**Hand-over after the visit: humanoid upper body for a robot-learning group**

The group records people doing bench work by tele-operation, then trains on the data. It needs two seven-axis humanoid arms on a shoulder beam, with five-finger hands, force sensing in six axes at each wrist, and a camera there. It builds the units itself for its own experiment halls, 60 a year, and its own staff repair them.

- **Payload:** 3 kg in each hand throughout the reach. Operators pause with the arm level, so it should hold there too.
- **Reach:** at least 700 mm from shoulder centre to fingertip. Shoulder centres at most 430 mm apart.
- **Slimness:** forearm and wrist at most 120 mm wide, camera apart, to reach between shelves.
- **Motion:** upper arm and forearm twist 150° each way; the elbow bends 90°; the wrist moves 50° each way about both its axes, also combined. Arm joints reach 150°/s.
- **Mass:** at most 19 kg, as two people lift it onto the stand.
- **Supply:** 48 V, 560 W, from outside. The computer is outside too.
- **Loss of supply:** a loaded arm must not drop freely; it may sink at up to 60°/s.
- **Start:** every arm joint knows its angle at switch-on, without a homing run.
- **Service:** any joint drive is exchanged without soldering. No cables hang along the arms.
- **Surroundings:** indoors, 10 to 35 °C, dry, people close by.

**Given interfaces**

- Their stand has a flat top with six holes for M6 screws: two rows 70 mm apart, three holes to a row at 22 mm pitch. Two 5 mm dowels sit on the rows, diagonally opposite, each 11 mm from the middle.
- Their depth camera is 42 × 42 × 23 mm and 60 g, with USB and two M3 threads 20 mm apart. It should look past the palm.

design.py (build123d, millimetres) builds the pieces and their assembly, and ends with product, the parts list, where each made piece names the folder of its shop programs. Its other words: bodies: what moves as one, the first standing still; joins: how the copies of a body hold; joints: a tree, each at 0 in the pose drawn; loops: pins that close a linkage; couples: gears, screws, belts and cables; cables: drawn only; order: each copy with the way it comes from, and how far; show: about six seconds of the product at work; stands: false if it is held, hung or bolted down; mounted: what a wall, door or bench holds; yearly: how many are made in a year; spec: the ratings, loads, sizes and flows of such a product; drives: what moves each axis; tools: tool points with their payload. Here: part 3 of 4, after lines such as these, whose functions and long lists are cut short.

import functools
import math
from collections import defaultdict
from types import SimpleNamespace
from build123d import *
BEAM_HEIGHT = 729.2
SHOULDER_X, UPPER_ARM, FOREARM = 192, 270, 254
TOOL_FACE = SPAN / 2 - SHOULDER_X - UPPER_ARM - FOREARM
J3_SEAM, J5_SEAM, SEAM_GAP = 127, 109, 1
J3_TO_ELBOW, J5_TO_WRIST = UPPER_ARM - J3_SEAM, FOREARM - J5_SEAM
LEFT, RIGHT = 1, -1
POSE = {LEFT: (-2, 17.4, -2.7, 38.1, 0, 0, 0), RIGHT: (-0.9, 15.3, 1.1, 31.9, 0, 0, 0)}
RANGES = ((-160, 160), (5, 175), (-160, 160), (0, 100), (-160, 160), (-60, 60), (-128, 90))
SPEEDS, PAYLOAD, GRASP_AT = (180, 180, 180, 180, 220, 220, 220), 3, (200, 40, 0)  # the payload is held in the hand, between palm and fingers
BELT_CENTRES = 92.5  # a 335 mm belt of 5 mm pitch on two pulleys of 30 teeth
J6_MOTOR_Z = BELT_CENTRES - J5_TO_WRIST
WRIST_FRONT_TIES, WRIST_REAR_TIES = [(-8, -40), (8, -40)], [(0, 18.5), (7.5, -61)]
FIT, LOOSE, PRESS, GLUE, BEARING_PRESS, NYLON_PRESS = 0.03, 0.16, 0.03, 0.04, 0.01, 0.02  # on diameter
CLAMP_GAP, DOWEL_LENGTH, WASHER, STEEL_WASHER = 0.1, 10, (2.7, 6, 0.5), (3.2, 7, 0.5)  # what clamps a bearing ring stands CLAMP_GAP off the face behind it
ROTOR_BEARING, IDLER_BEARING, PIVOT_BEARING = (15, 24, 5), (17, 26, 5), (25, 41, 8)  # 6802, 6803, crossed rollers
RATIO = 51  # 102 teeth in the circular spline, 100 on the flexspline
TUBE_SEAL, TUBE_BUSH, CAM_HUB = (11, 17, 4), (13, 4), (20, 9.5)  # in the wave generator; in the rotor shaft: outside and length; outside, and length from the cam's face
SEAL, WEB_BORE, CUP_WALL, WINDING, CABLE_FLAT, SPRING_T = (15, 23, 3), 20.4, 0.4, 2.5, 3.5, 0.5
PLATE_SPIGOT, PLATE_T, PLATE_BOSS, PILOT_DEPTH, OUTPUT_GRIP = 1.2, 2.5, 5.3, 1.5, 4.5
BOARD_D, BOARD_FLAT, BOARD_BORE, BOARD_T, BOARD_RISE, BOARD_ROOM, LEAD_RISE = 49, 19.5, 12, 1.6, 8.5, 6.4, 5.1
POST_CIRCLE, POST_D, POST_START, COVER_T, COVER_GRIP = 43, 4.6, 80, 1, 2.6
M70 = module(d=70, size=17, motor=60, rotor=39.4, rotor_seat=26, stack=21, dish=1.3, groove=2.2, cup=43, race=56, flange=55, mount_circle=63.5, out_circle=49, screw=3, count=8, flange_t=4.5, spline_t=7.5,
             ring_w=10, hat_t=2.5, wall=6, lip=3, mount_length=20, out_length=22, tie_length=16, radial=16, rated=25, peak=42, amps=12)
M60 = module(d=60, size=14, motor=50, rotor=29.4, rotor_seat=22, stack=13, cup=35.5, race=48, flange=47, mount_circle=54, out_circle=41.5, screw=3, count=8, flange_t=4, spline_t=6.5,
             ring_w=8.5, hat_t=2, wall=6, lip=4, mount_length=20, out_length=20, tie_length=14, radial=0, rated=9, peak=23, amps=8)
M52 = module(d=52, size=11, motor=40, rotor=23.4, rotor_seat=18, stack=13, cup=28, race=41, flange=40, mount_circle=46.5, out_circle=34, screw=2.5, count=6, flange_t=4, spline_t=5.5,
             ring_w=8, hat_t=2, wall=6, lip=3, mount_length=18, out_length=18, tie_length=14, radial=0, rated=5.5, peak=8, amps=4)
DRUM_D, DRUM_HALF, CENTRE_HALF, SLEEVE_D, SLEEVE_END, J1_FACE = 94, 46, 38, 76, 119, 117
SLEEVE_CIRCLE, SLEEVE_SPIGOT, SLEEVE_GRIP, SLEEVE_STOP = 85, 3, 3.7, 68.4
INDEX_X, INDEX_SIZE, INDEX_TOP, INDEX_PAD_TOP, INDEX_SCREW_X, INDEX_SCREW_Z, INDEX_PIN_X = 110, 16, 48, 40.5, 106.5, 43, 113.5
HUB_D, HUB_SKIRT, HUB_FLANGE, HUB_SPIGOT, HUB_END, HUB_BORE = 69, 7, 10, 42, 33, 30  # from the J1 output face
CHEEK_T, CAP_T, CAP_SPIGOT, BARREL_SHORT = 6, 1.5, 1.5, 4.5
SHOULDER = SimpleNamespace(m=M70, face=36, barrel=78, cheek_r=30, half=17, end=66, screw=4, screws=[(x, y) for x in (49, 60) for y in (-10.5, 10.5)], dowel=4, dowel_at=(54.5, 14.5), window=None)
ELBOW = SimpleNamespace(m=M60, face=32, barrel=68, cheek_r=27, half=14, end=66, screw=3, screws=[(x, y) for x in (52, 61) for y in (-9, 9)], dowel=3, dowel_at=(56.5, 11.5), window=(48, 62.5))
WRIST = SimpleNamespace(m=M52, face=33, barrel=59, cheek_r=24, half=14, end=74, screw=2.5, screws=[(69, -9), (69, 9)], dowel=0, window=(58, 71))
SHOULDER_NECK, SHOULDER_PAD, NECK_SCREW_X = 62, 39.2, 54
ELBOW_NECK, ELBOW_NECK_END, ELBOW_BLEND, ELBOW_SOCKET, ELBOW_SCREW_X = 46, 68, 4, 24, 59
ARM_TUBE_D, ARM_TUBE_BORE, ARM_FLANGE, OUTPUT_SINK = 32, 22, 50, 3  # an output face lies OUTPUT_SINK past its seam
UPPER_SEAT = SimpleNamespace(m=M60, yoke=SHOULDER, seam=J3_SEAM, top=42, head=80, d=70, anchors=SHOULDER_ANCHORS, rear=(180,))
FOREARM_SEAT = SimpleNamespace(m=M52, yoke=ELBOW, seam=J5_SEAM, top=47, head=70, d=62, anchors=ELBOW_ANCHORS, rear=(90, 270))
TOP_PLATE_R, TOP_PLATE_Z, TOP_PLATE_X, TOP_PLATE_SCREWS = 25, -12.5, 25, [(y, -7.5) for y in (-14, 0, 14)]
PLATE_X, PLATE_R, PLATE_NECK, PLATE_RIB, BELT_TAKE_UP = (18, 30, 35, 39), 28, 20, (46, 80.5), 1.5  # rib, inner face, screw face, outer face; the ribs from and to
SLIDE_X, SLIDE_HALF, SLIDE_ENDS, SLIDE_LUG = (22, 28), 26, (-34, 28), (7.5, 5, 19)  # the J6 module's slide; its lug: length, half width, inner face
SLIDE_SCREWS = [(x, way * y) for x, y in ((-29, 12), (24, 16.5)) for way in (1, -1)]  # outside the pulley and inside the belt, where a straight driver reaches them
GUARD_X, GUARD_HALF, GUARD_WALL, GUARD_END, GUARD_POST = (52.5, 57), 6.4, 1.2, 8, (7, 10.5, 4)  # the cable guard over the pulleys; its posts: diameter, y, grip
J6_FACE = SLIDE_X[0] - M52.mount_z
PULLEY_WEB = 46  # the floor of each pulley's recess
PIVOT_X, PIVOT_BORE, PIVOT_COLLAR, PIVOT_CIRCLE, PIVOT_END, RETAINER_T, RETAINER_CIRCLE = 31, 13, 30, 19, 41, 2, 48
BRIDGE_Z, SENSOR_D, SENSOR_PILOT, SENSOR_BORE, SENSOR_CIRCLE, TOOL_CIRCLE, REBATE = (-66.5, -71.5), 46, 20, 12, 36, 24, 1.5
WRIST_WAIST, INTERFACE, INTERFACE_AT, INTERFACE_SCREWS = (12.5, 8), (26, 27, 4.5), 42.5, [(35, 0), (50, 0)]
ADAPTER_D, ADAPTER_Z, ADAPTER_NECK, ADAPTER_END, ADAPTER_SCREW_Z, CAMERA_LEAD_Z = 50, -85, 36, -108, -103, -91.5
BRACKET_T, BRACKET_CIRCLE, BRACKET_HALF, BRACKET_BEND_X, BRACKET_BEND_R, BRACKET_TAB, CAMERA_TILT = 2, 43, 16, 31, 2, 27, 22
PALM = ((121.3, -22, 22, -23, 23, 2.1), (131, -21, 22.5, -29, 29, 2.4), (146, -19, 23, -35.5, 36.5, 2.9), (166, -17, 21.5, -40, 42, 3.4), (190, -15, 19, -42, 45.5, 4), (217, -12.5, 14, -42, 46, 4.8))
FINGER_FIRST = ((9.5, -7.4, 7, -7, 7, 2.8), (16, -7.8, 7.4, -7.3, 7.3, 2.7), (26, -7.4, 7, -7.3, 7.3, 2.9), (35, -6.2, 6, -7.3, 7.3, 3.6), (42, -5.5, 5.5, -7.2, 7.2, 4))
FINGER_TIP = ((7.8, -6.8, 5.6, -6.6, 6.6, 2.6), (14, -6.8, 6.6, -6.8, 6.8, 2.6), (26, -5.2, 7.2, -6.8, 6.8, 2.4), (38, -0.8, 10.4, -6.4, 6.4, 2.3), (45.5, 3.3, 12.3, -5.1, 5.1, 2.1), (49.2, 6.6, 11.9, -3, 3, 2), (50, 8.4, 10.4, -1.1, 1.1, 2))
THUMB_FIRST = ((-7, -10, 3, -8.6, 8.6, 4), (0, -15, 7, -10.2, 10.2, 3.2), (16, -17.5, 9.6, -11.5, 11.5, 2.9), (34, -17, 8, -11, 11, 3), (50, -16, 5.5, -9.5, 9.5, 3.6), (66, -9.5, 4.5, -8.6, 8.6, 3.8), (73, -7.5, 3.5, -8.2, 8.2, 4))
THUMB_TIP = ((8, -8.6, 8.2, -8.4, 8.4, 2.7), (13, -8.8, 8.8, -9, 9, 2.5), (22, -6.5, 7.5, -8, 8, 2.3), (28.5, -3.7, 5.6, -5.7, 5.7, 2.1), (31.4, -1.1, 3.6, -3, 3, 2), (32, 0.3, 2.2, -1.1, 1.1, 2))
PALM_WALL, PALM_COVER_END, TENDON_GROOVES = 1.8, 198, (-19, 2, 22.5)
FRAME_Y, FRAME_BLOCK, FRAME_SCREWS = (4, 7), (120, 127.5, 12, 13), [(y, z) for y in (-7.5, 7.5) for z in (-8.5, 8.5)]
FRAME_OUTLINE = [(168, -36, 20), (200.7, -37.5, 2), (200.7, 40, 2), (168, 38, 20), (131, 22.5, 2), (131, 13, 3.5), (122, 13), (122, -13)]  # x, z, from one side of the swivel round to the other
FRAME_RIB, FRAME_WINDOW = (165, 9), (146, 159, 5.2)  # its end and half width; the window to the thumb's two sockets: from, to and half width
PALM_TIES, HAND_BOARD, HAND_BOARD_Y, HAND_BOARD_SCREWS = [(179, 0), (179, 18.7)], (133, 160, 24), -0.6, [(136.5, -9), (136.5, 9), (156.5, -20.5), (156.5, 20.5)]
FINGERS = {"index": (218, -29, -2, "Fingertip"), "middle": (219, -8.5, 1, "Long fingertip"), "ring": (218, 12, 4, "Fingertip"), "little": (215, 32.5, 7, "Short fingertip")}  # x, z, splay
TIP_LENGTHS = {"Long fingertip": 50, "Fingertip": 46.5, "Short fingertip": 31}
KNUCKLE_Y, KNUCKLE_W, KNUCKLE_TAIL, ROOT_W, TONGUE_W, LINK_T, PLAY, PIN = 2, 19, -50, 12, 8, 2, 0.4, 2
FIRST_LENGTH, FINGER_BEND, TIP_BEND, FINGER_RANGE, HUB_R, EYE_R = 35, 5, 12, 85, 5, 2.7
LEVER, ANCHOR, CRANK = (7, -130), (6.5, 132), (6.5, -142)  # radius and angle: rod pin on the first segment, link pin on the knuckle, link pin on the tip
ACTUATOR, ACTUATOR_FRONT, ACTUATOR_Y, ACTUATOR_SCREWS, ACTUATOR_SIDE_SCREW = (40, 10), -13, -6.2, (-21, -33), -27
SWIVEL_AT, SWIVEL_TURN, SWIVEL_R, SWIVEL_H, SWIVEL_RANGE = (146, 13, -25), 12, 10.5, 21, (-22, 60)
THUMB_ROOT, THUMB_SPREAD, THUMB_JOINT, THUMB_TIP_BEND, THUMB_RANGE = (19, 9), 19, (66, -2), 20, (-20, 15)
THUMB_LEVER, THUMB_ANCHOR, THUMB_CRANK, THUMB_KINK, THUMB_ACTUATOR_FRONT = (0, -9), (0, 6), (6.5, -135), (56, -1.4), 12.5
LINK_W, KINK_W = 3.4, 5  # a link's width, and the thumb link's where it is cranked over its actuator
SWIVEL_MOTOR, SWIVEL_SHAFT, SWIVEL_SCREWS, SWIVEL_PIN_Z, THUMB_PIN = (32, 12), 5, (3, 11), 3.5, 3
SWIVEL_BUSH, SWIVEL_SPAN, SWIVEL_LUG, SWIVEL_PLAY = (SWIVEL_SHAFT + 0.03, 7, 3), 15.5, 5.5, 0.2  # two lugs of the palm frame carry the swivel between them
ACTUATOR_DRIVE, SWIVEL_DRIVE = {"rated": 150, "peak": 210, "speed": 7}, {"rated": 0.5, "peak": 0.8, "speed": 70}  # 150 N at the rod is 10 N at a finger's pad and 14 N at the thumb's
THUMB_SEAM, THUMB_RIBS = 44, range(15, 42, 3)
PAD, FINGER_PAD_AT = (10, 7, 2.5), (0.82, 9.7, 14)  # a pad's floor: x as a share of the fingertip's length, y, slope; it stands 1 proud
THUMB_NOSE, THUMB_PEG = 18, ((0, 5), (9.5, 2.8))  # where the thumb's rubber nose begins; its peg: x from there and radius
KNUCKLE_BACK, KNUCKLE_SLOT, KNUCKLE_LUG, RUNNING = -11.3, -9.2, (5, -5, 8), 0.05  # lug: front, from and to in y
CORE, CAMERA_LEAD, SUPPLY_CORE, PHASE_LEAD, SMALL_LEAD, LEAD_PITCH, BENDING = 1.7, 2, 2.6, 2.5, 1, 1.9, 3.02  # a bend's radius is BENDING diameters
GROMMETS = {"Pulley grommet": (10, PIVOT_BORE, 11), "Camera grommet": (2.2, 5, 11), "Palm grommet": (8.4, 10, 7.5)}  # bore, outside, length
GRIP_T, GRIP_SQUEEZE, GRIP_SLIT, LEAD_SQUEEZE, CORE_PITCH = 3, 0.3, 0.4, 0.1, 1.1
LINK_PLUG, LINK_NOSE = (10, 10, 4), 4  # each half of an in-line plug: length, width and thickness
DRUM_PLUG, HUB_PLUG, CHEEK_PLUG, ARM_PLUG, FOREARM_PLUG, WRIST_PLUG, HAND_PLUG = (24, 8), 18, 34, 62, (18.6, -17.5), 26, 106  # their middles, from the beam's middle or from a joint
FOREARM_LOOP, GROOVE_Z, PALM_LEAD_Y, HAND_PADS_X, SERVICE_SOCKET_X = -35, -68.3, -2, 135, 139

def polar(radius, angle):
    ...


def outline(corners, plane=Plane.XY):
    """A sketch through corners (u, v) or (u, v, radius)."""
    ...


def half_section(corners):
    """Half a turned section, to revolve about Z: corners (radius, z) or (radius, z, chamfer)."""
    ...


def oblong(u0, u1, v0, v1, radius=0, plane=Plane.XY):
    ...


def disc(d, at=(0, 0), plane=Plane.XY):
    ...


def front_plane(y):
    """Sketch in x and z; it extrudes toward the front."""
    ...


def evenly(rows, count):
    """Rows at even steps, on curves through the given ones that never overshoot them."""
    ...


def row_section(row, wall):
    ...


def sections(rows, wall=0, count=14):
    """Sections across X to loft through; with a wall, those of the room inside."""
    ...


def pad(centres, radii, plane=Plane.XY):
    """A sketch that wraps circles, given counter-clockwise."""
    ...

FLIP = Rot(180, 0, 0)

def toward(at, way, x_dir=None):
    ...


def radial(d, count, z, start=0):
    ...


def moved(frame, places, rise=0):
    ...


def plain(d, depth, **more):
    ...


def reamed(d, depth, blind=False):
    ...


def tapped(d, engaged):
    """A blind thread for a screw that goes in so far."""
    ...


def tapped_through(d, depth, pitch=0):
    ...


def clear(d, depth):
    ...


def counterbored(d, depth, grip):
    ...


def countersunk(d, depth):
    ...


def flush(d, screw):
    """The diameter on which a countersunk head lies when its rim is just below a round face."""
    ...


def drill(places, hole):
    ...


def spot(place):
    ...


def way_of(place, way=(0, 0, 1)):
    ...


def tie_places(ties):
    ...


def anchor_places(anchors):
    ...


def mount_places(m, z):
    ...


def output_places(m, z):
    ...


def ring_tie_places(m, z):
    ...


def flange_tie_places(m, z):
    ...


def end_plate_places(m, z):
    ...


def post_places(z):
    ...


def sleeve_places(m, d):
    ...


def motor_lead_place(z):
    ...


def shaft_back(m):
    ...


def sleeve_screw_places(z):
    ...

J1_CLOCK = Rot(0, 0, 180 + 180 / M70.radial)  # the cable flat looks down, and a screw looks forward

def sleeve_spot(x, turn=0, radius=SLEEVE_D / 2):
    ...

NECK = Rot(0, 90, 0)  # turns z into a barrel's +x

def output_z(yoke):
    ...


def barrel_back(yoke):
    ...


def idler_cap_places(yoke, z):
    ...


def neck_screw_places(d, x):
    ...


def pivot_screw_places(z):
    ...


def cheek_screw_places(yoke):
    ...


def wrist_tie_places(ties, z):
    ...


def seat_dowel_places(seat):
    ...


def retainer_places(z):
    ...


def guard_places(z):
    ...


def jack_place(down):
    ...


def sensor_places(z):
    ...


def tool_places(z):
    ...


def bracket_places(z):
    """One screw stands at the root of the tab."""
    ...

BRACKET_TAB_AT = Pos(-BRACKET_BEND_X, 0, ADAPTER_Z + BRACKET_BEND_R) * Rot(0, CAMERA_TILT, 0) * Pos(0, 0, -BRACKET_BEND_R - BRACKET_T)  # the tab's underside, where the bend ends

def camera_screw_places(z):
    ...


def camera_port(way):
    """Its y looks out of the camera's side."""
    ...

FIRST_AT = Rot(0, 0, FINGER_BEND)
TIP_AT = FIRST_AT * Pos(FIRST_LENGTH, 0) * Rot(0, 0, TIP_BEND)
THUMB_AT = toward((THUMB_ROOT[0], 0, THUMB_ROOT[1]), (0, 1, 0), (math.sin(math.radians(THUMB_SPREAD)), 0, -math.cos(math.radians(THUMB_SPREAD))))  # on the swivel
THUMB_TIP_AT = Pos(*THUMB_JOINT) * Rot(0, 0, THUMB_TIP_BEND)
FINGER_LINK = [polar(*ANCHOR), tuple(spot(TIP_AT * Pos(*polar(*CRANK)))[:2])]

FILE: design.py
THUMB_LINK = [THUMB_ANCHOR, THUMB_KINK, tuple(spot(THUMB_TIP_AT * Pos(*polar(*THUMB_CRANK)))[:2])]


def finger_place(name, side=LEFT):
    x, z, splay, _ = FINGERS[name]
    return Pos(x, KNUCKLE_Y, side * z) * Rot(0, -side * splay, 0)


def across(sketch, width, mode=Mode.ADD):
    extrude(sketch, width / 2, both=True, mode=mode)


def pin_holes(centres, width, tight, press=NYLON_PRESS, d=PIN):
    drill([Pos(x, y, width / 2) for x, y in centres], reamed(d - press if tight else d + RUNNING, width))


def round_off(centre, radius):
    """Rounds a segment's end about its pin."""
    across(oblong(centre[0], centre[0] + 20, -20, 20) - disc(2 * radius, centre), 30, Mode.SUBTRACT)

def actuator_screw_places(y):
    return [toward((ACTUATOR_FRONT + x, y, 0), (0, 1, 0)) for x in ACTUATOR_SCREWS]


def make_knuckle():
    (front, back, palm), bed, under = KNUCKLE_LUG, ACTUATOR_Y + ACTUATOR[1] / 2, FRAME_Y[0] - KNUCKLE_Y
    slot, tail = (ROOT_W + PLAY) / 2, ACTUATOR[1] / 2
    with BuildPart() as knuckle:
        across(outline([(KNUCKLE_BACK, back), (front, back, 4), (front, palm, 4), (KNUCKLE_BACK, palm)]), KNUCKLE_W)
        across(outline([(KNUCKLE_TAIL, bed), (KNUCKLE_SLOT, bed), (KNUCKLE_SLOT, palm), (KNUCKLE_BACK, palm), (KNUCKLE_BACK, under, 2.1), (KNUCKLE_TAIL, under)]), 2 * tail)
        extrude(oblong(KNUCKLE_SLOT, 20, -slot, slot, 2.1, Plane.XZ), 20, both=True, mode=Mode.SUBTRACT)
        across(oblong(-20, 20, -20, bed), 2 * slot, Mode.SUBTRACT)
        drill(actuator_screw_places(under), clear(2, under - bed))
        pin_holes([(0, 0), polar(*ANCHOR)], KNUCKLE_W, tight=True, press=0)
    return knuckle.part


def make_first_segment():
    joint, slot = (FIRST_LENGTH, 0), LINK_T + PLAY
    with BuildPart() as segment:
        loft(sections(FINGER_FIRST, count=8))
        across(pad([polar(*LEVER), (11, -4), (11, 2.5), (0, 0)], [EYE_R, 2.5, 2.5, HUB_R - 0.1]), ROOT_W)
        across(pad([polar(ANCHOR[0], ANCHOR[1] - FINGER_RANGE - 3), polar(ANCHOR[0] + 0.3, 75)], [1.35, 1.35]), ROOT_W + 1, Mode.SUBTRACT)  # passes the link's pin
        round_off(joint, 5.7)
        across(oblong(FIRST_LENGTH - 9.7, 60, -20, 20), TONGUE_W + PLAY, Mode.SUBTRACT)
        across(outline([(-20, -20), (8.5, -20), (8.5, -5.3), (30, -5.3), (30, 5), (9, 5.6), (9, 20), (-20, 20)]), slot, Mode.SUBTRACT)
        pin_holes([(0, 0)], ROOT_W, tight=False)
        pin_holes([polar(*LEVER)], ROOT_W, tight=True)
        pin_holes([joint], 16, tight=True)
    return segment.part


def pad_place(x, y, slope):
    return Pos(x, y) * Rot(0, 0, slope) * Rot(-90, 0, 0)


def pad_outline(play=0):
    return oblong(-PAD[0] / 2 - play, PAD[0] / 2 + play, -PAD[1] / 2 - play, PAD[1] / 2 + play, 3 + play)


def tip_pad_place(length):
    share, y, slope = FINGER_PAD_AT
    return pad_place(share * length, y, round(slope * FINGER_TIP[-1][0] / length))


def tip(rows, crank):
    loft(sections(rows, count=18))
    across(pad([polar(*crank), (10, -3.5), (10, 2.5), (0, 0)], [EYE_R - 0.1, 2, 2, HUB_R - 0.5]), TONGUE_W)
    across(oblong(-20, 5.5, -20, 20), LINK_T + PLAY, Mode.SUBTRACT)
    pin_holes([(0, 0)], TONGUE_W, tight=False)
    pin_holes([polar(*crank)], TONGUE_W, tight=True)


def make_fingertip(length):
    root, full = FINGER_TIP[0][0], FINGER_TIP[-1][0]
    with BuildPart() as segment:
        tip([(root + (x - root) * (length - root) / (full - root), *rest) for x, *rest in FINGER_TIP], CRANK)
        extrude(tip_pad_place(length) * pad_outline(0.15), 6, mode=Mode.SUBTRACT)
    return segment.part


def thumb_peg(play=0):
    (x0, r0), (x1, r1) = THUMB_PEG
    return Pos(THUMB_NOSE, 0.5) * NECK * Solid.revolve(outline([(0, x0), (r0 + play, x0), (r1 + play, x1 + play, 2), (0, x1 + play)], Plane.XZ), 360, Axis.Z)


def make_thumb_tip():
    with BuildPart() as segment:
        tip(THUMB_TIP, THUMB_CRANK)
        split(bisect_by=Plane.YZ.offset(THUMB_NOSE), keep=Keep.BOTTOM)
        add(thumb_peg())
    return segment.part


def thumb_nose():
    loft(sections(THUMB_TIP, count=18))
    split(bisect_by=Plane.YZ.offset(THUMB_NOSE), keep=Keep.TOP)


def make_thumb_pad():
    """The whole nose is rubber, as it meets the fingers' pads end on in a pinch."""
    with BuildPart() as rubber:
        thumb_nose()
        add(thumb_peg(0.05), mode=Mode.SUBTRACT)
    return rubber.part


def make_pad():
    with BuildPart() as rubber:
        extrude(pad_outline(), PAD[2])
    return rubber.part


def make_link(way):
    """Crosses from the palm side of one pin to the back of the next, so that the tip curls with its finger"""
    radii = [LINK_W / 2, *(KINK_W / 2 for _ in way[1:-1]), LINK_W / 2]
    with BuildPart() as link:
        extrude([pad(way[k:k + 2], radii[k:k + 2]) for k in range(len(way) - 1)], LINK_T)
        extrude([disc(2 * EYE_R - 0.2, end) for end in (way[0], way[-1])], LINK_T)
        drill([Pos(*end, LINK_T) for end in (way[0], way[-1])], reamed(PIN + RUNNING, LINK_T))
    return link.part


def actuator_places():
    """Its own threads: two in the base, one in the side."""
    half = ACTUATOR[1] / 2
    return [*(toward((x, half, 0), (0, 1, 0)) for x in ACTUATOR_SCREWS), Pos(ACTUATOR_SIDE_SCREW, 0, -half) * FLIP]


def make_actuator(socket=False):
    """The thumb's has a socket in its front face, which is reached in the thumb's fork."""
    length, half = ACTUATOR[0], ACTUATOR[1] / 2
    with BuildPart() as case:
        extrude(outline([(half, -half), (half, half), (-half, half, 3), (-half, -half, 3)], Plane.YZ), -length)
        across(oblong(-18, 0, -1.55, 1.55), LINK_T + 0.1, Mode.SUBTRACT)
        drill(actuator_places(), tapped_through(2, 4.8))
        if socket:
            across(oblong(-3, 0, 2.2, 4.4), 6.4, Mode.SUBTRACT)
    return case.part


def make_actuator_rod(d=PIN):
    """Its eye is slotted for the pin's arc"""
    r = (d + RUNNING) / 2
    eye = d / 2 + 1.5
    with BuildPart() as rod:
        across([oblong(-24, 0, -1.5, 1.5), oblong(-eye, eye, -0.9 - eye, 1.2 + eye, eye - 0.1)], LINK_T)
        across(oblong(-r, r, -0.95 - r, 1.4 + r, r), LINK_T, Mode.SUBTRACT)
    return rod.part


THUMB_ACTUATOR_AT = Pos(THUMB_ACTUATOR_FRONT, THUMB_LEVER[1]) * Rot(0, 180, 0)


def make_thumb_segment():
    """Its actuator lies inside it, and pushes on a pin of the swivel."""
    room, front, middle = ACTUATOR[1] / 2, THUMB_ACTUATOR_FRONT, THUMB_LEVER[1]
    with BuildPart() as segment:
        loft(sections(THUMB_FIRST, count=14))
        slab = Plane.YZ.offset(THUMB_SEAM)
        skin = min(evenly(THUMB_FIRST, 200), key=lambda row: abs(row[0] - THUMB_SEAM))
        extrude(oblong(-30, 30, -30, 30, 0, slab) - row_section((THUMB_SEAM, *skin[1:]), 0.4), 0.3, both=True, mode=Mode.SUBTRACT)
        backs = [min(evenly(THUMB_FIRST, 200), key=lambda row: abs(row[0] - x))[1] for x in THUMB_RIBS]
        across([disc(2, (x, y - 0.3)) for x, y in zip(THUMB_RIBS, backs)], 24, Mode.SUBTRACT)
        round_off(THUMB_JOINT, 6)
        across(oblong(-20, front - 0.2, -30, 30), ROOT_W + PLAY, Mode.SUBTRACT)
        across(oblong(THUMB_JOINT[0] - 9.7, 90, -30, 30), TONGUE_W + PLAY, Mode.SUBTRACT)
        bed = [(middle + room + 0.15, -room - 0.3), (middle + room + 0.15, room), (middle - room - 0.15, room, 2.9), (middle - room - 0.15, -room - 0.3, 2.9)]
        extrude(outline(bed, Plane.YZ), front + ACTUATOR[0] + 0.2, mode=Mode.SUBTRACT)
        across(outline([(0, -5), (50, -5), (60, -9), (60, 2.6), (50, 2.9), (12, 7.4), (0, 8)]), LINK_T + PLAY, Mode.SUBTRACT)
        drill([Pos(front - ACTUATOR_SIDE_SCREW, middle, 15)], counterbored(2, 15 - room, 2))
        drill([Pos(*THUMB_LEVER, 12)], plain(THUMB_PIN + 0.6, 24))  # the swivel's pins go in through these
        across(oblong(-1.4, 1.4, THUMB_ANCHOR[1] - 1.4, 20, 1.4), 24, Mode.SUBTRACT)
        pin_holes([(0, 0)], 24, tight=True, d=THUMB_PIN)
        pin_holes([THUMB_JOINT], 24, tight=True)
    return segment.part


def swivel_pin_place(reach=0):
    return toward((0, reach, SWIVEL_PIN_Z), (0, 1, 0))


def make_thumb_swivel():
    """Pinned to its gear motor's shaft, between the frame's two lugs; the upper lug lies in the slot under its cap. It turns about z, and its tongue lies along x."""
    root, lever, anchor = (tuple(spot(THUMB_AT * Pos(*p))[::2]) for p in ((0, 0), THUMB_LEVER, THUMB_ANCHOR))
    slot = Plane.XY.offset(SWIVEL_SPAN - SWIVEL_PLAY)
    with BuildPart() as swivel:
        revolve(outline([(0, SWIVEL_PLAY), (SWIVEL_R, SWIVEL_PLAY, 2), (SWIVEL_R, SWIVEL_H, 6), (0, SWIVEL_H)], Plane.XZ).rotate(Axis.Z, 180), Axis.Z)
        extrude([disc(1.6, polar(SWIVEL_R + 0.1, way * turn)) for turn in (55, 75, 105) for way in (1, -1)], SWIVEL_H, mode=Mode.SUBTRACT)
        extrude(pad([(5, 5), root, lever, (6, SWIVEL_H - 3.2)], [2, HUB_R, THUMB_PIN + 0.7, 3], Plane.XZ), ROOT_W / 2, both=True)
        extrude(oblong(anchor[0] - 3.2, 40, -5, 30, 0, Plane.XZ), (LINK_T + PLAY) / 2, both=True, mode=Mode.SUBTRACT)
        extrude(oblong(-20, SWIVEL_LUG * math.sqrt(2) + 0.3, -20, 20, 0, slot), SWIVEL_BUSH[2] + 2 * SWIVEL_PLAY, mode=Mode.SUBTRACT)
        drill([FLIP], reamed(SWIVEL_SHAFT + RUNNING, SWIVEL_SPAN))
        drill([swivel_pin_place(SWIVEL_R)], reamed(PIN - NYLON_PRESS, 2 * SWIVEL_R))
        for centre, d in (((0, 0), THUMB_PIN + RUNNING), (THUMB_LEVER, THUMB_PIN - NYLON_PRESS), (THUMB_ANCHOR, PIN - NYLON_PRESS)):
            drill([THUMB_AT * Pos(*centre, ROOT_W / 2)], reamed(d, ROOT_W))
    return swivel.part


SWIVEL_MOTOR_Z = -SWIVEL_BUSH[2] - SWIVEL_PLAY  # its face


def swivel_motor_places():
    return [toward((-SWIVEL_MOTOR[1] / 2, 0, SWIVEL_MOTOR_Z - z), (-1, 0, 0)) for z in SWIVEL_SCREWS]


def make_swivel_motor():
    length, half = SWIVEL_MOTOR[0], SWIVEL_MOTOR[1] / 2
    with BuildPart() as case:
        extrude(outline([(-half, -half), (half, -half, half), (half, half, half), (-half, half)], Plane.XY.offset(SWIVEL_MOTOR_Z)), -length)
        drill([Pos(0, 0, SWIVEL_MOTOR_Z)], plain(SWIVEL_SHAFT + RUNNING, 1.5))
        drill(swivel_motor_places(), tapped_through(2, 4))
    return case.part


def make_swivel_shaft():
    r, bottom, top = SWIVEL_SHAFT / 2, SWIVEL_MOTOR_Z - 1.5, SWIVEL_SPAN + SWIVEL_BUSH[2]
    with BuildPart() as shaft:
        revolve(half_section([(0, bottom), (r, bottom), (r, top, 0.4), (0, top)]), Axis.Z)
        drill([swivel_pin_place(r)], plain(PIN, 2 * r))
    return shaft.part


def palm_places(spots, y, way):
    return [toward((x, y, z), (0, way, 0)) for x, z in spots]


def palm_lead_place():
    return toward((FRAME_BLOCK[0], PALM_LEAD_Y, 0), (-1, 0, 0))


def make_palm_frame():
    """A ribbed plate for the finger units, the board and the swivel motor, with two lugs for the swivel, under a block that meets the hand base"""
    (back, palm), (top, foot, deep, wide), (x, y, z), thick = FRAME_Y, FRAME_BLOCK, SWIVEL_AT, SWIVEL_BUSH[2]
    upper, outer, (end, half), (near, far, window) = x - SWIVEL_SPAN, z - SWIVEL_LUG, FRAME_RIB, FRAME_WINDOW
    arm = [(upper - thick, -wide, 3.2), (upper - thick, outer), (upper, outer)]
    rib = [(top, -wide), *arm, (upper, -half, 3.2), (end, -half, 3), (end, half, 3), (foot, half, 3.2), (foot, wide), (top, wide)]
    with BuildPart() as frame:
        extrude(outline([*arm, (upper, -wide, 3.2), (x, -wide, 3.2), (x, outer - 0.5), *FRAME_OUTLINE], front_plane(palm)), palm - back)
        extrude(oblong(top, foot, -wide, wide, 0, front_plane(deep)), 2 * deep)
        extrude(outline(rib, front_plane(deep)), deep - palm)
        extrude([oblong(start, start + thick, outer, z + SWIVEL_LUG, 0, front_plane(y + SWIVEL_LUG)) for start in (upper - thick, x)], y + SWIVEL_LUG - palm)
        extrude([disc(4.6, p, front_plane(back)) for p in HAND_BOARD_SCREWS], back - HAND_BOARD_Y)
        extrude(oblong(near, far, -window, window, 3.2, front_plane(deep)), deep - back, mode=Mode.SUBTRACT)
        drill([toward((top, v, w), (-1, 0, 0)) for v, w in FRAME_SCREWS], tapped(3, 5))
        drill([palm_lead_place()], plain(GROMMETS["Palm grommet"][1], foot - top))
        drill([toward((upper - thick, y, z), (-1, 0, 0))], reamed(SWIVEL_BUSH[1], SWIVEL_SPAN + 2 * thick))
        drill(palm_places(HAND_BOARD_SCREWS[:2], HAND_BOARD_Y, -1), tapped(2, 6 - BOARD_T))
        drill(palm_places(HAND_BOARD_SCREWS[2:], HAND_BOARD_Y, -1), tapped_through(2, palm - HAND_BOARD_Y))
        drill(palm_places(PALM_TIES, palm, 1), plain(2.5, palm - back))
        drill(palm_places([(x - SWIVEL_MOTOR_Z + down, z) for down in SWIVEL_SCREWS], back, -1), countersunk(2, palm - back))
        drill([finger_place(name) * place for name in FINGERS for place in actuator_screw_places(palm - KNUCKLE_Y)], countersunk(2, palm - back))
    return frame.part


def make_hand_board():
    """x runs toward the fingers; its top looks toward the back of the hand."""
    near, far, half = HAND_BOARD
    with BuildPart() as board:
        extrude(oblong(near, far, -half, half, 3), BOARD_T)
        drill([Pos(x, y, BOARD_T) for x, y in HAND_BOARD_SCREWS], plain(2.2, BOARD_T))
    return board.part


@functools.cache
def palm_body(wall=0):
    x, y, z = SWIVEL_AT
    rows = [(PALM[0][0] - wall, *PALM[0][1:]), *PALM[1:-1], (PALM[-1][0] + wall, *PALM[-1][1:])]
    with BuildPart() as body:
        loft(sections(rows, wall, 10))
        bulge = outline([(x - 4, 0), (x - 4, 9 - wall), (x + 42 - wall, 9 - wall, 9 - wall), (x + 42 - wall, 0)])
        add(Pos(0, y - 0.3, z) * Solid.revolve(bulge.rotate(Axis.X, 180), 360, Axis.X))  # the ball of the thumb
    return body.part


def palm_half(y0, y1, end, boss_from, way):
    with BuildPart() as room:
        add(palm_body(PALM_WALL))
        extrude([disc(6 + (way > 0), tie, front_plane(boss_from)) for tie in PALM_TIES], -30 * way, mode=Mode.SUBTRACT)
    add(palm_body())
    add(room.part, mode=Mode.SUBTRACT)
    across(oblong(100, end, y0, y1), 140, Mode.INTERSECT)
    x, y, z = SWIVEL_AT
    extrude(disc(2 * SWIVEL_R + 1.4, (y, z), Plane.YZ.offset(x + 0.3)), -30, mode=Mode.SUBTRACT)


@functools.cache
def make_back_cover():
    with BuildPart() as cover:
        palm_half(-40, FRAME_Y[0], 240, FRAME_Y[0], -1)
        end, top = PALM[-1][:2]
        for z in TENDON_GROOVES:
            add(toward((end + 1, top - 3.3 + abs(z - 2) / 90, z), (-1, -0.115, 0)) * Solid.make_cylinder(4.2, 50), mode=Mode.SUBTRACT)
        drill(palm_places(PALM_TIES, FRAME_Y[0], 1), plain(1.8, 8))
    return cover.part


@functools.cache
def make_palm_cover():
    x, y, z = SWIVEL_AT
    with BuildPart() as cover:
        palm_half(FRAME_Y[0], 40, PALM_COVER_END, FRAME_Y[1], 1)
        extrude(oblong(100, x + 4, -60, z + 11.8, 0, front_plane(y)), -30, mode=Mode.SUBTRACT)
        extrude(oblong(100, x + 0.3, -60, z + SWIVEL_R + 0.7, 0, front_plane(y)), 30, mode=Mode.SUBTRACT)
        drill(palm_places(PALM_TIES, FRAME_Y[1] + 20, 1), plain(2.5, 20, bore=4.6, bore_depth=17))
    return cover.part


def make_right_hand_piece(left_piece):
    with BuildPart() as piece:
        mirror(left_piece, Plane.XY)
    return piece.part


# ---------------------------------------------------------------- Putting it together
PLACES, BODIES, HARDWARE = defaultdict(list), defaultdict(list), {}
JOINS, JOINTS, COUPLES, LOOPS, DRIVES, TOOLS, CABLES = [], [], [], [], [], [], []
UP, DOWN = (0, 0, 1), (0, 0, -1)
SIDES = {LEFT: "left", RIGHT: "right"}
LINKS = ("shoulder", "upper link", "upper arm", "elbow fork", "forearm", "wrist", "hand")
STANDARDS = {"Cap screw": "ISO4762 M", "Countersunk screw": "ISO10642 M", "Tapping screw": "TAPPING ", "Dowel": "ISO2338 ", "Pin": "hardened knurled hinge pin "}
CAP, SUNK, TAPPING, DOWEL, KNURLED = STANDARDS  # cap screws are of class 12.9, countersunk ones 10.9; every screw in metal is set with medium threadlocker
SLEEVE_SCREW = (SUNK, 2.5, 8)


def put(name, body, place):
    PLACES[name].append(place)
    BODIES[body].append(f"{name}-{len(PLACES[name])}")
    return BODIES[body][-1]


def step(copies, frame, way=UP, travel=40):
    return {"put": [copies] if isinstance(copies, str) else list(copies), "from": way_of(frame, way), "travel": travel}


def first(*copies):
    return {"put": list(copies)}


def group(name, *steps):
    return {"group": name, "steps": list(steps)}


def standard(kind, d, length):
    name = f"{kind} {'M' * (kind in (CAP, SUNK))}{d}x{length}"
    HARDWARE[name] = {"bought": f"{STANDARDS[kind]}{d}x{length}", "finish": "blackened steel" if kind in (CAP, SUNK) and (kind, d, length) != SLEEVE_SCREW else "steel"}
    if kind == KNURLED:
        HARDWARE[name].update(material="stainless steel 420", grams=round(length * d ** 2 / 160, 2))
    return name


def screws(kind, d, length, body, places):
    """Puts the screws in, and gives a step for each direction that they come from."""
    ways = defaultdict(list)
    for place in places:
        ways[tuple(round(v, 5) + 0 for v in way_of(place))].append(put(standard(kind, d, length), body, place))
    return [{"put": copies, "from": list(way), "travel": length + 2} for way, copies in ways.items()]


def pin(length, body, place, *holders, d=PIN):
    copy = put(standard(KNURLED, d, length), body, place * Pos(0, 0, -length / 2))
    JOINS.extend([copy, holder, "press"] for holder in holders)
    return step(copy, place, UP, 24)


def grip(name, body, place, holder, way=UP, travel=12):
    copy = put(name, body, place)
    JOINS.append([copy, holder, "press"])
    return step(copy, place, way, travel)


def link_plug(body, place, way, travel, stuck_to=None):
    """Joins the leads of two modules. It hangs on them in a bore, and is stuck down where it lies on a face."""
    halves = [put(name, body, place) for name in ("Link socket", "Link plug")]
    JOINS.extend([half, stuck_to, "glue"] for half in halves if stuck_to)
    return step(halves, place, way, travel)


def joint(name, on, moves, frame, axis=UP, kind="hinge", **more):
    JOINTS.append({"name": name, "type": kind, "on": on, "moves": moves, "at": spot(frame), "axis": way_of(frame, axis), **more})


def bearing(name, shaft, inner_body, outer_body, inner_place, outer_place):
    rings = put(f"{name} inner ring", inner_body, inner_place), put(f"{name} outer ring", outer_body, outer_place)
    JOINS.append([rings[0], shaft, "press"])
    return rings


def fit_module(m, name, fixed, moving, at, out, output_joint=None):
    """One joint module: at is its frame on the fixed link, out on the moving one. Gives its group and its motor. Its glue is retaining compound."""
    spin, d = f"{name} rotor", m.d
    housing, seal, stator = put(f"Housing {d}", fixed, at), put("Shaft seal", fixed, at * Pos(0, 0, m.housing_z + 0.5)), put(f"Stator {d}", fixed, at)
    shaft, rotor, plate = put(f"Rotor shaft {d}", spin, at), put(f"Rotor {d}", spin, at), put(f"End plate {d}", fixed, at)
    rear_z = m.plate_z + PLATE_SPIGOT - ROTOR_BEARING[2]
    front, rear = (bearing("Rotor bearing", shaft, spin, fixed, at * Pos(0, 0, z), at * Pos(0, 0, z)) for z in (m.motor_z, rear_z))
    spring, heat_pad = put("Wave spring", fixed, at * Pos(0, 0, rear_z - SPRING_T)), put("Heat pad", fixed, at * Pos(0, 0, m.board_z))
    bush, tube_seal = put("Tube bush", spin, at * Pos(0, 0, shaft_back(m))), put("Tube seal", spin, at * Pos(0, 0, m.spline_z - 1.2 - TUBE_SEAL[2]))
    gears = [put(f"Wave generator {d}", spin, at), put(f"Circular spline {d}", moving, out), put(f"Flexspline {d}", fixed, at),
             put(f"Output bearing inner ring {d}", moving, out), put(f"Output bearing outer ring {d}", fixed, at)]
    flange, sleeve, liner = (put(f"{piece} {d}", moving, out) for piece in ("Output flange", "Output tube", "Bore liner"))
    magnets = put("Motor encoder ring", spin, at * Pos(0, 0, m.plate_z)), put("Output encoder ring", moving, out * Pos(0, 0, m.plate_z))
    board, cover = put("Drive board", fixed, at * Pos(0, 0, m.board_z) * FLIP), put("Module cover", fixed, at * Pos(0, 0, m.board_z - BOARD_T) * FLIP)
    JOINS.extend([[seal, housing, "press"], [front[1], housing, "glue"], [stator, housing, "glue"], [rotor, shaft, "glue"], [gears[0], shaft, "press"],
                  [bush, shaft, "press"], [tube_seal, gears[0], "press"], [sleeve, flange, "press"], [liner, sleeve, "glue"], [magnets[0], shaft, "glue"], [magnets[1], sleeve, "glue"], [heat_pad, plate, "glue"]])
    joint(spin, fixed, spin, at)
    COUPLES.append({"follows": spin, "drive": output_joint or name, "ratio": RATIO, "between": gears[:2], "unit": True})
    CABLES.append(cable(PHASE_LEAD, "red", [through(fixed, at * motor_lead_place(z), (0, 0, 0), DOWN) for z in (m.groove_z + 0.4, m.board_z)]))
    return group(
        f"{name} module",
        group(f"{name} rotor set", first(shaft), step(bush, at, DOWN, 10), step(rotor, at, DOWN, 30), step(front, at, UP, 30), step(rear, at, DOWN, 15)),
        group(f"{name} end plate set", first(plate), step(spring, at, UP, 10), step(heat_pad, at, DOWN, 10)),
        group(f"{name} output set", first(flange), step(sleeve, at, UP, 70), step(liner, at, UP, 70)),
        first(housing), step(seal, at, UP, 10), step(stator, at, DOWN, 25), step(f"@{name} rotor set", at, DOWN, 50), step(f"@{name} end plate set", at, DOWN, 15),
        *screws(CAP, 2, 6, fixed, moved(at, end_plate_places(m, m.rim_z - PLATE_T))),
        step(gears, at, UP, 25), *screws(SUNK, 2, m.tie_length, fixed, moved(at, ring_tie_places(m, m.mount_z))),
        step(tube_seal, at, UP, 10), step(f"@{name} output set", at, UP, 70), *screws(SUNK, 2, m.tie_length, moving, moved(out, flange_tie_places(m, 0))),
        step(magnets[0], at, DOWN, 15), step(board, at, DOWN, 10), step(magnets[1], at, DOWN, 10), step(cover, at, DOWN, 10),
        *screws(CAP, 2, 8, fixed, moved(at, post_places(m.board_z - BOARD_T - COVER_GRIP)))), [stator, rotor]


def mount_screws(m, body, at, lip):
    return screws(CAP, m.screw, m.mount_length if lip else m.mount_length - 2, body, moved(at, mount_places(m, m.mount_z + lip)))


def output_screws(m, body, out):
    return screws(CAP, m.screw, m.out_length, body, moved(out, output_places(m, OUTPUT_GRIP)))


def link_frames(side):
    q, out = POSE[side], [Pos(side * SHOULDER_X, 0, BEAM_HEIGHT)]
    for move in (Rot(-q[0], 0, 0), Rot(0, -side * q[1], 0), Pos(0, 0, -J3_SEAM) * Rot(0, 0, side * q[2]), Pos(0, 0, -J3_TO_ELBOW) * Rot(-q[3], 0, 0),
                 Pos(0, 0, -J5_SEAM) * Rot(0, 0, side * q[4]), Pos(0, 0, -J5_TO_WRIST) * Rot(-q[5], 0, 0), Rot(0, -side * q[6], 0)):
        out.append(out[-1] * move)
    return out[1:]


def arm_frames(side):
    """Where each module lies on its fixed link (at) and on its moving link (out)."""
    link, outward, forward, origin = link_frames(side), (side, 0, 0), (0, -1, 0), (0, 0, 0)
    a = SimpleNamespace(side=side, name=SIDES[side], link=link, body=["beam", *(f"{SIDES[side]} {name}" for name in LINKS)])
    a.sleeve = toward((side * J1_FACE, 0, BEAM_HEIGHT), outward, UP)
    a.barrel = {2: link[0] * toward(origin, forward, (-side, 0, 0)), 4: link[2] * toward((0, 0, -J3_TO_ELBOW), outward, UP), 7: link[5] * toward(origin, forward, outward)}
    a.fork = {2: link[1] * toward(origin, forward, DOWN), 4: link[3] * toward(origin, outward, DOWN), 7: link[6] * toward(origin, forward, DOWN)}
    a.plate, a.tool = link[4] * toward(origin, outward, DOWN), link[6] * Rot(0, 0, 90 - 90 * side)
    a.hand = a.tool * toward(origin, (0, 1, 0), DOWN)
    a.at = {1: a.sleeve * J1_CLOCK, 3: link[1] * toward((0, 0, -J3_SEAM - OUTPUT_SINK), DOWN, forward), 5: link[3] * toward((0, 0, -J5_SEAM - OUTPUT_SINK), DOWN, outward),
            6: a.plate * Pos(-J6_MOTOR_Z, 0, J6_FACE) * Rot(0, 0, 180)}
    a.out = {1: link[0] * toward((side * (J1_FACE - SHOULDER_X), 0, 0), outward, UP), 3: link[2] * toward((0, 0, -OUTPUT_SINK), DOWN, forward), 5: link[4] * toward((0, 0, -OUTPUT_SINK), DOWN, outward), 6: a.at[6]}
    for k, yoke in YOKES.items():
        a.at[k], a.out[k] = (frame[k] * Pos(0, 0, output_z(yoke)) for frame in (a.barrel, a.fork))
    # The plug ahead of each module, then those behind J7 and ahead of the hand; x runs with the leads.
    lying, (down, back) = LINK_PLUG[2] / 2, FOREARM_PLUG
    a.plug = {1: BEAM * Rot(0, 0, 90 - 90 * side) * Pos(DRUM_PLUG[0], 0, DRUM_PLUG[1]), 6: a.plate * Pos(down, 0, back) * NECK * FLIP,
              7: a.plate * Pos(J5_TO_WRIST - BELT_CENTRES / 2, 0, GUARD_X[0] + GUARD_WALL + lying) * FLIP, 9: a.hand * Pos(HAND_PLUG, PALM_LEAD_Y, 0) * Rot(90, 0, 0),
              **{k: a.barrel[k] * Pos(x, 0, 0) * Rot(0, 180, 0) for k, x in ((2, SHOULDER_X - J1_FACE - HUB_PLUG), (4, ARM_PLUG))},
              **{k + 1: a.fork[k] * Pos(WRIST_PLUG if k == 7 else CHEEK_PLUG, 0, yoke.face + CHEEK_T + lying) * FLIP for k, yoke in YOKES.items()}}
    return a


BEAM, YOKES = Pos(0, 0, BEAM_HEIGHT), {2: SHOULDER, 4: ELBOW, 7: WRIST}
AXIS_MODULES = dict(zip(range(1, 8), (M70, M70, M60, M60, M52, M52, M52)))


def fit_axis(a, k):
    """The joint, its drive and its module."""
    m, name, fixed, moving = AXIS_MODULES[k], f"{a.name} J{k}", a.body[k - 1], a.body[k]
    axis = ((-1, 0, 0), (0, -a.side, 0), (0, 0, a.side), (-1, 0, 0), (0, 0, a.side), (-1, 0, 0), (0, -a.side, 0))[k - 1]
    joint(name, fixed, moving, a.link[k - 1], axis, range=[round(end - POSE[a.side][k - 1], 1) for end in RANGES[k - 1]])
    sense = round(Vector(way_of(a.link[k - 1], axis)).dot(Vector(way_of(a.at[k]))))
    pulley = f"{name} pulley" if k == 6 else None
    if pulley:
        joint(pulley, fixed, pulley, a.at[k], (0, 0, sense))
    built, motor = fit_module(m, name, fixed, pulley or moving, a.at[k], a.out[k], pulley)
    COUPLES[-1]["ratio"] *= sense
    DRIVES.append({"joint": name, "by": motor, "rated": m.rated, "peak": m.peak, "speed": SPEEDS[k - 1], "brake": False})
    return built


def fit_barrel(a, k, label):
    """A carrier with its module, closed by the idler cap."""
    yoke, body, frame = YOKES[k], a.body[k - 1], a.barrel[k]
    module_group, carrier, cap = fit_axis(a, k), put(f"{label} carrier", body, frame), put(f"{label} idler cap", body, frame)
    seat = Pos(0, 0, -yoke.face - IDLER_BEARING[2])
    rings = bearing("Idler bearing", cap, body, a.body[k], frame * seat, a.fork[k] * seat)
    return group(f"{a.name} {label} barrel", module_group, first(carrier), step(f"@{module_group['group']}", frame, DOWN, 75), *mount_screws(yoke.m, body, a.at[k], yoke.m.lip),
                 step(cap, frame, DOWN, 10), *screws(CAP, 2, 6, body, moved(frame, idler_cap_places(yoke, barrel_back(yoke) - CAP_T))), step(rings, frame, DOWN, 10))


def cheek_frames(a, k):
    return a.fork[k] * Pos(0, 0, YOKES[k].face), a.fork[k] * FLIP * Pos(0, 0, YOKES[k].face)

def fit_fork(a, k, label, seat, seat_name):
    """Two cheeks round a barrel, and between them the seat with the next module."""
    yoke, body, (drive, idler), at = YOKES[k], a.body[k], cheek_frames(a, k), a.at[k + 1]
    module_group, tube_copy, plate = fit_axis(a, k + 1), put(seat_name, body, at), put(f"{label} drive cheek", body, drive)
    dowels = [put(standard(DOWEL, yoke.dowel, DOWEL_LENGTH), body, place) for place in moved(at, seat_dowel_places(seat), -DOWEL_LENGTH / 2)]
    JOINS.extend([dowel, tube_copy, "press"] for dowel in dowels)
    return [group(f"{a.name} {seat_name}", module_group, first(tube_copy), step(dowels, drive, UP, DOWEL_LENGTH), step(f"@{module_group['group']}", at, DOWN, 95), *mount_screws(seat.m, body, at, seat.m.lip),
                  *(grip("Seat grip", body, at * radial(seat.m.d, 1, seat.m.lead_z)[0] * Pos(0, 0, n * GRIP_T - 0.1), tube_copy) for n in (0, 1))),
            step(plate, drive, UP, 10), *output_screws(yoke.m, body, a.out[k]),
            step(f"@{a.name} {seat_name}", drive, DOWN, 90), *screws(SUNK, yoke.screw, 12, body, moved(drive, cheek_screw_places(yoke))), link_plug(body, a.plug[k + 1], DOWN, 10, plate),
            step(put(f"{label} idler cheek", body, idler), idler, UP, 12), *screws(SUNK, yoke.screw, 12, body, moved(idler, cheek_screw_places(yoke)))]


def fit_shell(name, body, frame, ties, anchors, side=LEFT, rear=None):
    ties, anchors = ([(side * x, *rest) for x, *rest in spots] for spots in (ties, anchors))
    return [step(put(rear or name.format("rear"), body, frame), frame, (0, 1, 0), 70), *screws(CAP, 3, 8, body, moved(frame, anchor_places(anchors))),
            step(put(name.format("front"), body, frame), frame, (0, -1, 0), 110), *screws(TAPPING, 2.9, 13, body, moved(frame, tie_places(ties)))]


def fit_shoulder(a):
    beam, body, frame, out = "beam", a.body[1], a.sleeve, a.out[1]
    sleeve, module_group, hub = put("Sleeve", beam, frame), fit_axis(a, 1), put("Shoulder hub", body, out)
    top, under = (frame * sleeve_spot(INDEX_X, turn, 0) * Rot(0, 0, 180) for turn in (0, 180))
    return [group(f"{a.name} sleeve", module_group, first(sleeve), step(f"@{module_group['group']}", frame, UP, 75), *mount_screws(M70, beam, a.at[1], 0),
                  *screws(*SLEEVE_SCREW, beam, moved(a.at[1], sleeve_places(M70, flush(SLEEVE_D, 2.5)))),
                  step(put("Index block", beam, top), top, UP, 10), *screws(CAP, 3, 8, beam, [top * Pos(INDEX_SCREW_X - INDEX_X, 0, INDEX_SCREW_Z)]),
                  step(put("Sleeve pad", beam, under), under, UP, 10), *screws(SUNK, 2.5, 5, beam, [under * Pos(0, 0, INDEX_PAD_TOP)])),
            step(f"@{a.name} sleeve", frame, UP, 15), *screws(CAP, 4, 10, beam, moved(frame, sleeve_screw_places(CENTRE_HALF + SLEEVE_GRIP - J1_FACE))),
            step(hub, out, UP, 15), *output_screws(M70, body, out), link_plug(body, a.plug[2], (1, 0, 0), 30), grip("Shoulder grip", body, a.barrel[2] * NECK * Pos(0, 0, SHOULDER_X - J1_FACE - HUB_END + 1), hub, DOWN),
            fit_barrel(a, 2, "Shoulder"), step(f"@{a.name} Shoulder barrel", out, UP, 30), *screws(SUNK, 4, 16, body, moved(a.barrel[2], neck_screw_places(flush(SHOULDER_NECK, 4), NECK_SCREW_X))),
            *fit_fork(a, 2, "Shoulder", UPPER_SEAT, "Upper arm seat")]


def fit_elbow(a):
    body, out = a.body[3], a.out[3]
    arm = put("Upper arm tube", body, out)
    return [step(arm, out, UP, 10), *output_screws(M60, body, out), link_plug(body, a.plug[4], (1, 0, 0), 35), grip("Elbow grip", body, a.barrel[4] * NECK * Pos(0, 0, ELBOW_NECK_END - ELBOW_SOCKET + 1), arm, DOWN),
            fit_barrel(a, 4, "Elbow"), step(f"@{a.name} Elbow barrel", out, UP, 30), *screws(SUNK, 4, 12, body, moved(a.barrel[4], neck_screw_places(ELBOW_NECK, ELBOW_SCREW_X))),
            *fit_fork(a, 4, "Elbow", FOREARM_SEAT, "Forearm seat")]


def fit_forearm(a):
    """The belt slides onto the drive pulley, and the wrist pulley into the slack belt. The jack screw then draws it tight, and the slide's four screws are tightened."""
    body, wrist, frame, at, j6 = a.body[5], a.body[6], a.plate, a.at[6], f"{a.name} J6"
    pivot, motor, journal, pulley_body = frame * Pos(J5_TO_WRIST, 0), frame * Pos(-J6_MOTOR_Z, 0), a.barrel[7] * NECK, f"{j6} pulley"
    module_group, plate, barrel, guard = fit_axis(a, 6), put("Side plate", body, frame), fit_barrel(a, 7, "Wrist"), put("Cable guard", body, frame)
    carrier, top_plate = barrel["steps"][1]["put"][0], put("Forearm top plate", body, a.out[5])
    rings = bearing("Pivot bearing", carrier, wrist, body, journal * Pos(0, 0, PIVOT_X), pivot * Pos(0, 0, PIVOT_X))
    pulleys, belt = [put("Drive pulley", pulley_body, at * Pos(0, 0, -J6_FACE)), put("Wrist pulley", wrist, journal)], put("Belt", body, motor)
    COUPLES.append({"follows": pulley_body, "drive": j6, "between": pulleys, "belt": belt})
    upper, lower = ([motor * Pos(x, y, z) for x, y in spots] for spots, z in ((SLIDE_SCREWS[:2], PLATE_X[2]), (SLIDE_SCREWS[2:], PLATE_X[3] - CLAMP_GAP)))
    lining = Pos(0, 0, PULLEY_WEB - GROMMETS["Pulley grommet"][2])
    return [step(top_plate, a.out[5], UP, 10), *output_screws(M52, body, a.out[5]), grip("Forearm grip", body, frame * NECK * Pos(0, 0, -TOP_PLATE_Z - GRIP_T - 0.5), top_plate),
            group(f"{a.name} forearm frame", barrel,
                  group(f"{j6} slide", module_group, first(put("Motor slide", body, motor)), step(f"@{module_group['group']}", frame, DOWN, 20), *screws(SUNK, M52.screw, 20, body, moved(motor, mount_places(M52, SLIDE_X[1])))),
                  first(plate), step(f"@{j6} slide", frame, DOWN, 20), step([put("Washer M3", body, place) for place in upper + lower], frame, UP, 10),
                  *screws(CAP, 3, 12, body, moved(Pos(), upper, STEEL_WASHER[2])), *screws(CAP, 3, 16, body, moved(Pos(), lower, STEEL_WASHER[2])),
                  step(rings, frame, UP, 12), step(put("Pivot retainer", body, pivot * Pos(0, 0, PLATE_X[3])), frame, UP, 5), *screws(SUNK, 2.5, 6, body, moved(pivot, retainer_places(PLATE_X[3] + RETAINER_T))),
                  step(f"@{barrel['group']}", frame, DOWN, 20), grip("Wrist grip", wrist, journal * Pos(0, 0, PIVOT_X + 1), carrier),
                  step(pulleys[0], frame, UP, 15), *output_screws(M52, pulley_body, at), step(belt, frame, UP, 15),
                  step(pulleys[1], frame, UP, 15), *screws(CAP, 2.5, 10, wrist, moved(journal, pivot_screw_places(PULLEY_WEB))), *screws(SUNK, 2.5, 10, body, [frame * jack_place(-TOP_PLATE_Z)]),
                  grip("Pulley grommet", pulley_body, motor * lining, pulleys[0], travel=20), grip("Pulley grommet", wrist, journal * lining, pulleys[1], travel=20),
                  step(guard, frame, UP, 20), *screws(CAP, 2.5, 8, body, moved(frame, guard_places(PLATE_X[3] - CLAMP_GAP + GUARD_POST[2]))), link_plug(body, a.plug[7], DOWN, 10, guard)),
            step(f"@{a.name} forearm frame", a.out[5], UP, 20), *screws(SUNK, 4, 18, body, [frame * Pos(-down, across, PLATE_X[2]) for across, down in TOP_PLATE_SCREWS]),
            link_plug(body, a.plug[6], (1, 0, 0), 25)]


def fit_tool_fork(a):
    body, frame, tool, (drive, idler) = a.body[7], a.link[6], a.tool, cheek_frames(a, 7)
    sensor, adapter, plate, tab = put("Force sensor", body, frame), put("Hand adapter", body, tool), put("Wrist drive cheek", body, drive), tool * BRACKET_TAB_AT
    camera, port = put("Camera", body, tab), tab * camera_port(a.side)
    plug = put("Camera plug", body, port)
    JOINS.append([plug, camera, "press"])
    return [group(f"{a.name} tool face", first(put("Tool bridge", body, frame)), step(sensor, frame, DOWN, 5), *screws(SUNK, 3, 10, body, moved(frame, sensor_places(BRIDGE_Z[0])))),
            step(plate, drive, UP, 10), *output_screws(M52, body, a.out[7]),
            step(f"@{a.name} tool face", drive, DOWN, 20), *screws(SUNK, WRIST.screw, 10, body, moved(drive, cheek_screw_places(WRIST))), link_plug(body, a.plug[8], DOWN, 10, plate),
            step(put("Wrist front cover", body, frame * Rot(0, 0, 180)), drive, UP, 35), *screws(TAPPING, 2.2, 9.5, body, [drive * place * FLIP for place in wrist_tie_places(WRIST_FRONT_TIES, 2)]),
            step(put("Wrist idler cheek", body, idler), idler, UP, 12), *screws(SUNK, WRIST.screw, 10, body, moved(idler, cheek_screw_places(WRIST))),
            step(put("Sensor interface", body, idler * Pos(0, 0, CHEEK_T)), idler, UP, 5), *screws(CAP, 2, 6, body, [idler * Pos(x, y, CHEEK_T + 2) for x, y in INTERFACE_SCREWS]),
            step(put("Wrist rear cover", body, frame), idler, UP, 35), *screws(CAP, 2.5, 8, body, moved(idler, wrist_tie_places(WRIST_REAR_TIES, CHEEK_T + 3))),
            step(adapter, tool, DOWN, 5), *screws(CAP, 3, 10, body, moved(tool, tool_places(-TOOL_FACE - 5))), link_plug(body, a.plug[9], (1, 0, 0), 20),
            grip("Camera grommet", body, tool * radial(ADAPTER_NECK - 0.6, 1, CAMERA_LEAD_Z, 180)[0] * FLIP, adapter, DOWN),
            group(f"{a.name} camera", first(put("Camera bracket", body, tool)), step(camera, tab, DOWN, 5), *screws(CAP, 3, 6, body, moved(tab, camera_screw_places(BRACKET_T)))),
            step(f"@{a.name} camera", tool, DOWN, 30), *screws(CAP, 2.5, 6, body, moved(tool, bracket_places(ADAPTER_Z - BRACKET_T))), step(plug, port, (0, 1, 0), 10)]


def fit_tip(name, piece, frame, tip_at, pad_piece, pad_at, pad_way, link_piece, way):
    """A fingertip with its pad, pinned to its link."""
    tip_copy, pad_copy = put(piece, f"{name} tip", frame * tip_at), put(pad_piece, f"{name} tip", frame * tip_at * pad_at)
    link, eye = put(link_piece, f"{name} link", frame * Pos(0, 0, -LINK_T / 2)), frame * Pos(*way[-1])
    JOINS.append([pad_copy, tip_copy, "glue"])
    joint(f"{name} tip", name, f"{name} tip", frame * tip_at)
    LOOPS.append({"between": [f"{name} link", f"{name} tip"], "at": spot(eye), "axis": way_of(frame)})
    return group(f"{name} tip set", first(tip_copy), step(pad_copy, frame * tip_at * pad_at, pad_way, 12), step(link, frame, (-1, 0, 0), 12), pin(8, f"{name} tip", eye, tip_copy))


def fit_actuator(name, kind, on, case_at, rod_at, travel):
    case, rod = put(f"{kind} actuator", on, case_at), put(f"{kind} actuator rod", f"{name} rod", rod_at)
    joint(f"{name} rod", on, f"{name} rod", rod_at, (1, 0, 0), "slide", range=travel)
    DRIVES.append({"joint": f"{name} rod", "by": [case, rod], **ACTUATOR_DRIVE})
    return case, rod


def path(copies, frame, *moves):
    return {"put": [copies] if isinstance(copies, str) else copies, "path": [way_of(frame, move) for move in moves]}


def fit_finger(a, finger):
    name, hand, frame, piece = f"{a.name} {finger}", a.body[7], a.hand * finger_place(finger, a.side), FINGERS[finger][3]
    lever = polar(LEVER[0], LEVER[1] + FINGER_BEND)
    knuckle, segment = put("Knuckle", hand, frame), put("First segment", name, frame * FIRST_AT)
    joint(name, hand, name, frame)
    joint(f"{name} link", hand, f"{name} link", frame * Pos(*FINGER_LINK[0]))
    tip_group = fit_tip(name, piece, frame, TIP_AT, "Pad", tip_pad_place(TIP_LENGTHS[piece]), UP, "Finger link", FINGER_LINK)
    actuator = fit_actuator(name, "Finger", hand, frame * Pos(ACTUATOR_FRONT, ACTUATOR_Y), frame * Pos(lever[0], ACTUATOR_Y), [round(polar(LEVER[0], LEVER[1] + bend)[0] - lever[0], 2) for bend in (0, FINGER_RANGE)])
    LOOPS.append({"between": [f"{name} rod", name], "at": spot(frame * Pos(*lever)), "axis": way_of(frame), "type": "slot", "along": way_of(frame, (0, 1, 0))})
    return [group(f"{name} finger", tip_group, first(segment), path(f"@{name} tip set", frame, (18, -3, 0), (32, 3, 0)), pin(14, name, frame * TIP_AT, segment),
                  step(actuator, frame, (-1, 0, 0), 10), pin(12, name, frame * Pos(*lever), segment),
                  step(knuckle, frame, (0, 1, 0), 20), pin(18, hand, frame, knuckle), pin(18, hand, frame * Pos(*FINGER_LINK[0]), knuckle)),
            step(f"@{name} finger", frame, (0, -1, 0), 20), *screws(SUNK, 2, 10, hand, moved(frame, actuator_screw_places(FRAME_Y[1] - KNUCKLE_Y)))]


def swivel_frames(a):
    x, y, z = SWIVEL_AT
    motor = a.hand * toward((x, y, a.side * z), (-1, 0, 0), (0, 1, 0))
    return motor, motor * Rot(0, 0, a.side * SWIVEL_TURN)


def fit_thumb(a, plate):
    """Gives the steps before the palm is covered, and those after. The motor's shaft is the swivel's hinge pin, and runs in a bush at each end."""
    name, hand, turning, (motor_at, swivel_at) = f"{a.name} thumb", a.body[7], f"{a.name} thumb swivel", swivel_frames(a)
    frame, lever, outer_side = swivel_at * THUMB_AT, Pos(*THUMB_LEVER), Rot(90 - 90 * a.side, 0, 0)
    motor, swivel, segment = (put("Swivel motor", hand, motor_at), put("Swivel motor shaft", turning, swivel_at)), put("Thumb swivel", turning, swivel_at), put("Thumb segment", name, frame)
    joint(turning, hand, turning, motor_at, (0, 0, a.side), range=list(SWIVEL_RANGE))
    DRIVES.append({"joint": turning, "by": list(motor), **SWIVEL_DRIVE})
    joint(name, turning, name, frame)
    joint(f"{name} link", turning, f"{name} link", frame * Pos(*THUMB_ANCHOR))
    tip_group = fit_tip(name, "Thumb tip", frame, THUMB_TIP_AT, "Thumb pad", Pos(), (1, 0, 0), "Thumb link", THUMB_LINK)
    actuator = fit_actuator(name, "Thumb", name, frame * THUMB_ACTUATOR_AT, frame * lever * Rot(0, 180, 0), [round(polar(-THUMB_LEVER[1], bend)[1], 2) for bend in THUMB_RANGE])
    LOOPS.append({"between": [f"{name} rod", turning], "at": spot(frame * lever), "axis": way_of(frame), "type": "slot", "along": way_of(frame, (0, 1, 0))})
    side_screw = frame * Pos(THUMB_ACTUATOR_FRONT - ACTUATOR_SIDE_SCREW, THUMB_LEVER[1], ACTUATOR[1] / 2 + 2)
    return ([*(grip("Swivel bush", hand, motor_at * Pos(0, 0, z), plate, way) for z, way in ((SWIVEL_SPAN, UP), (-SWIVEL_BUSH[2], DOWN))), step(swivel, motor_at, (1, 0, 0), 25),
             path(list(motor), motor_at, (0, 0, -22), (25, 0, 0)), *screws(SUNK, 2, 6, hand, moved(motor_at, swivel_motor_places(), FRAME_Y[1] - FRAME_Y[0])), pin(18, turning, swivel_at * swivel_pin_place() * outer_side, swivel, motor[1])],
            [group(f"{name} set", tip_group, first(segment), path(f"@{name} tip set", frame, (30, -3.5, 0), (45, -6, 0)), pin(16, name, frame * THUMB_TIP_AT, segment),
                   step(actuator, frame, (-1, 0, 0), 62), *screws(CAP, 2, 6, name, [side_screw])), step(f"@{name} set", frame, (1, 0, 0), 20),
             pin(20, name, frame * outer_side, segment, d=THUMB_PIN), *(pin(12, turning, frame * Pos(*at) * outer_side, swivel, d=d) for at, d in ((THUMB_LEVER, THUMB_PIN), (THUMB_ANCHOR, PIN)))])
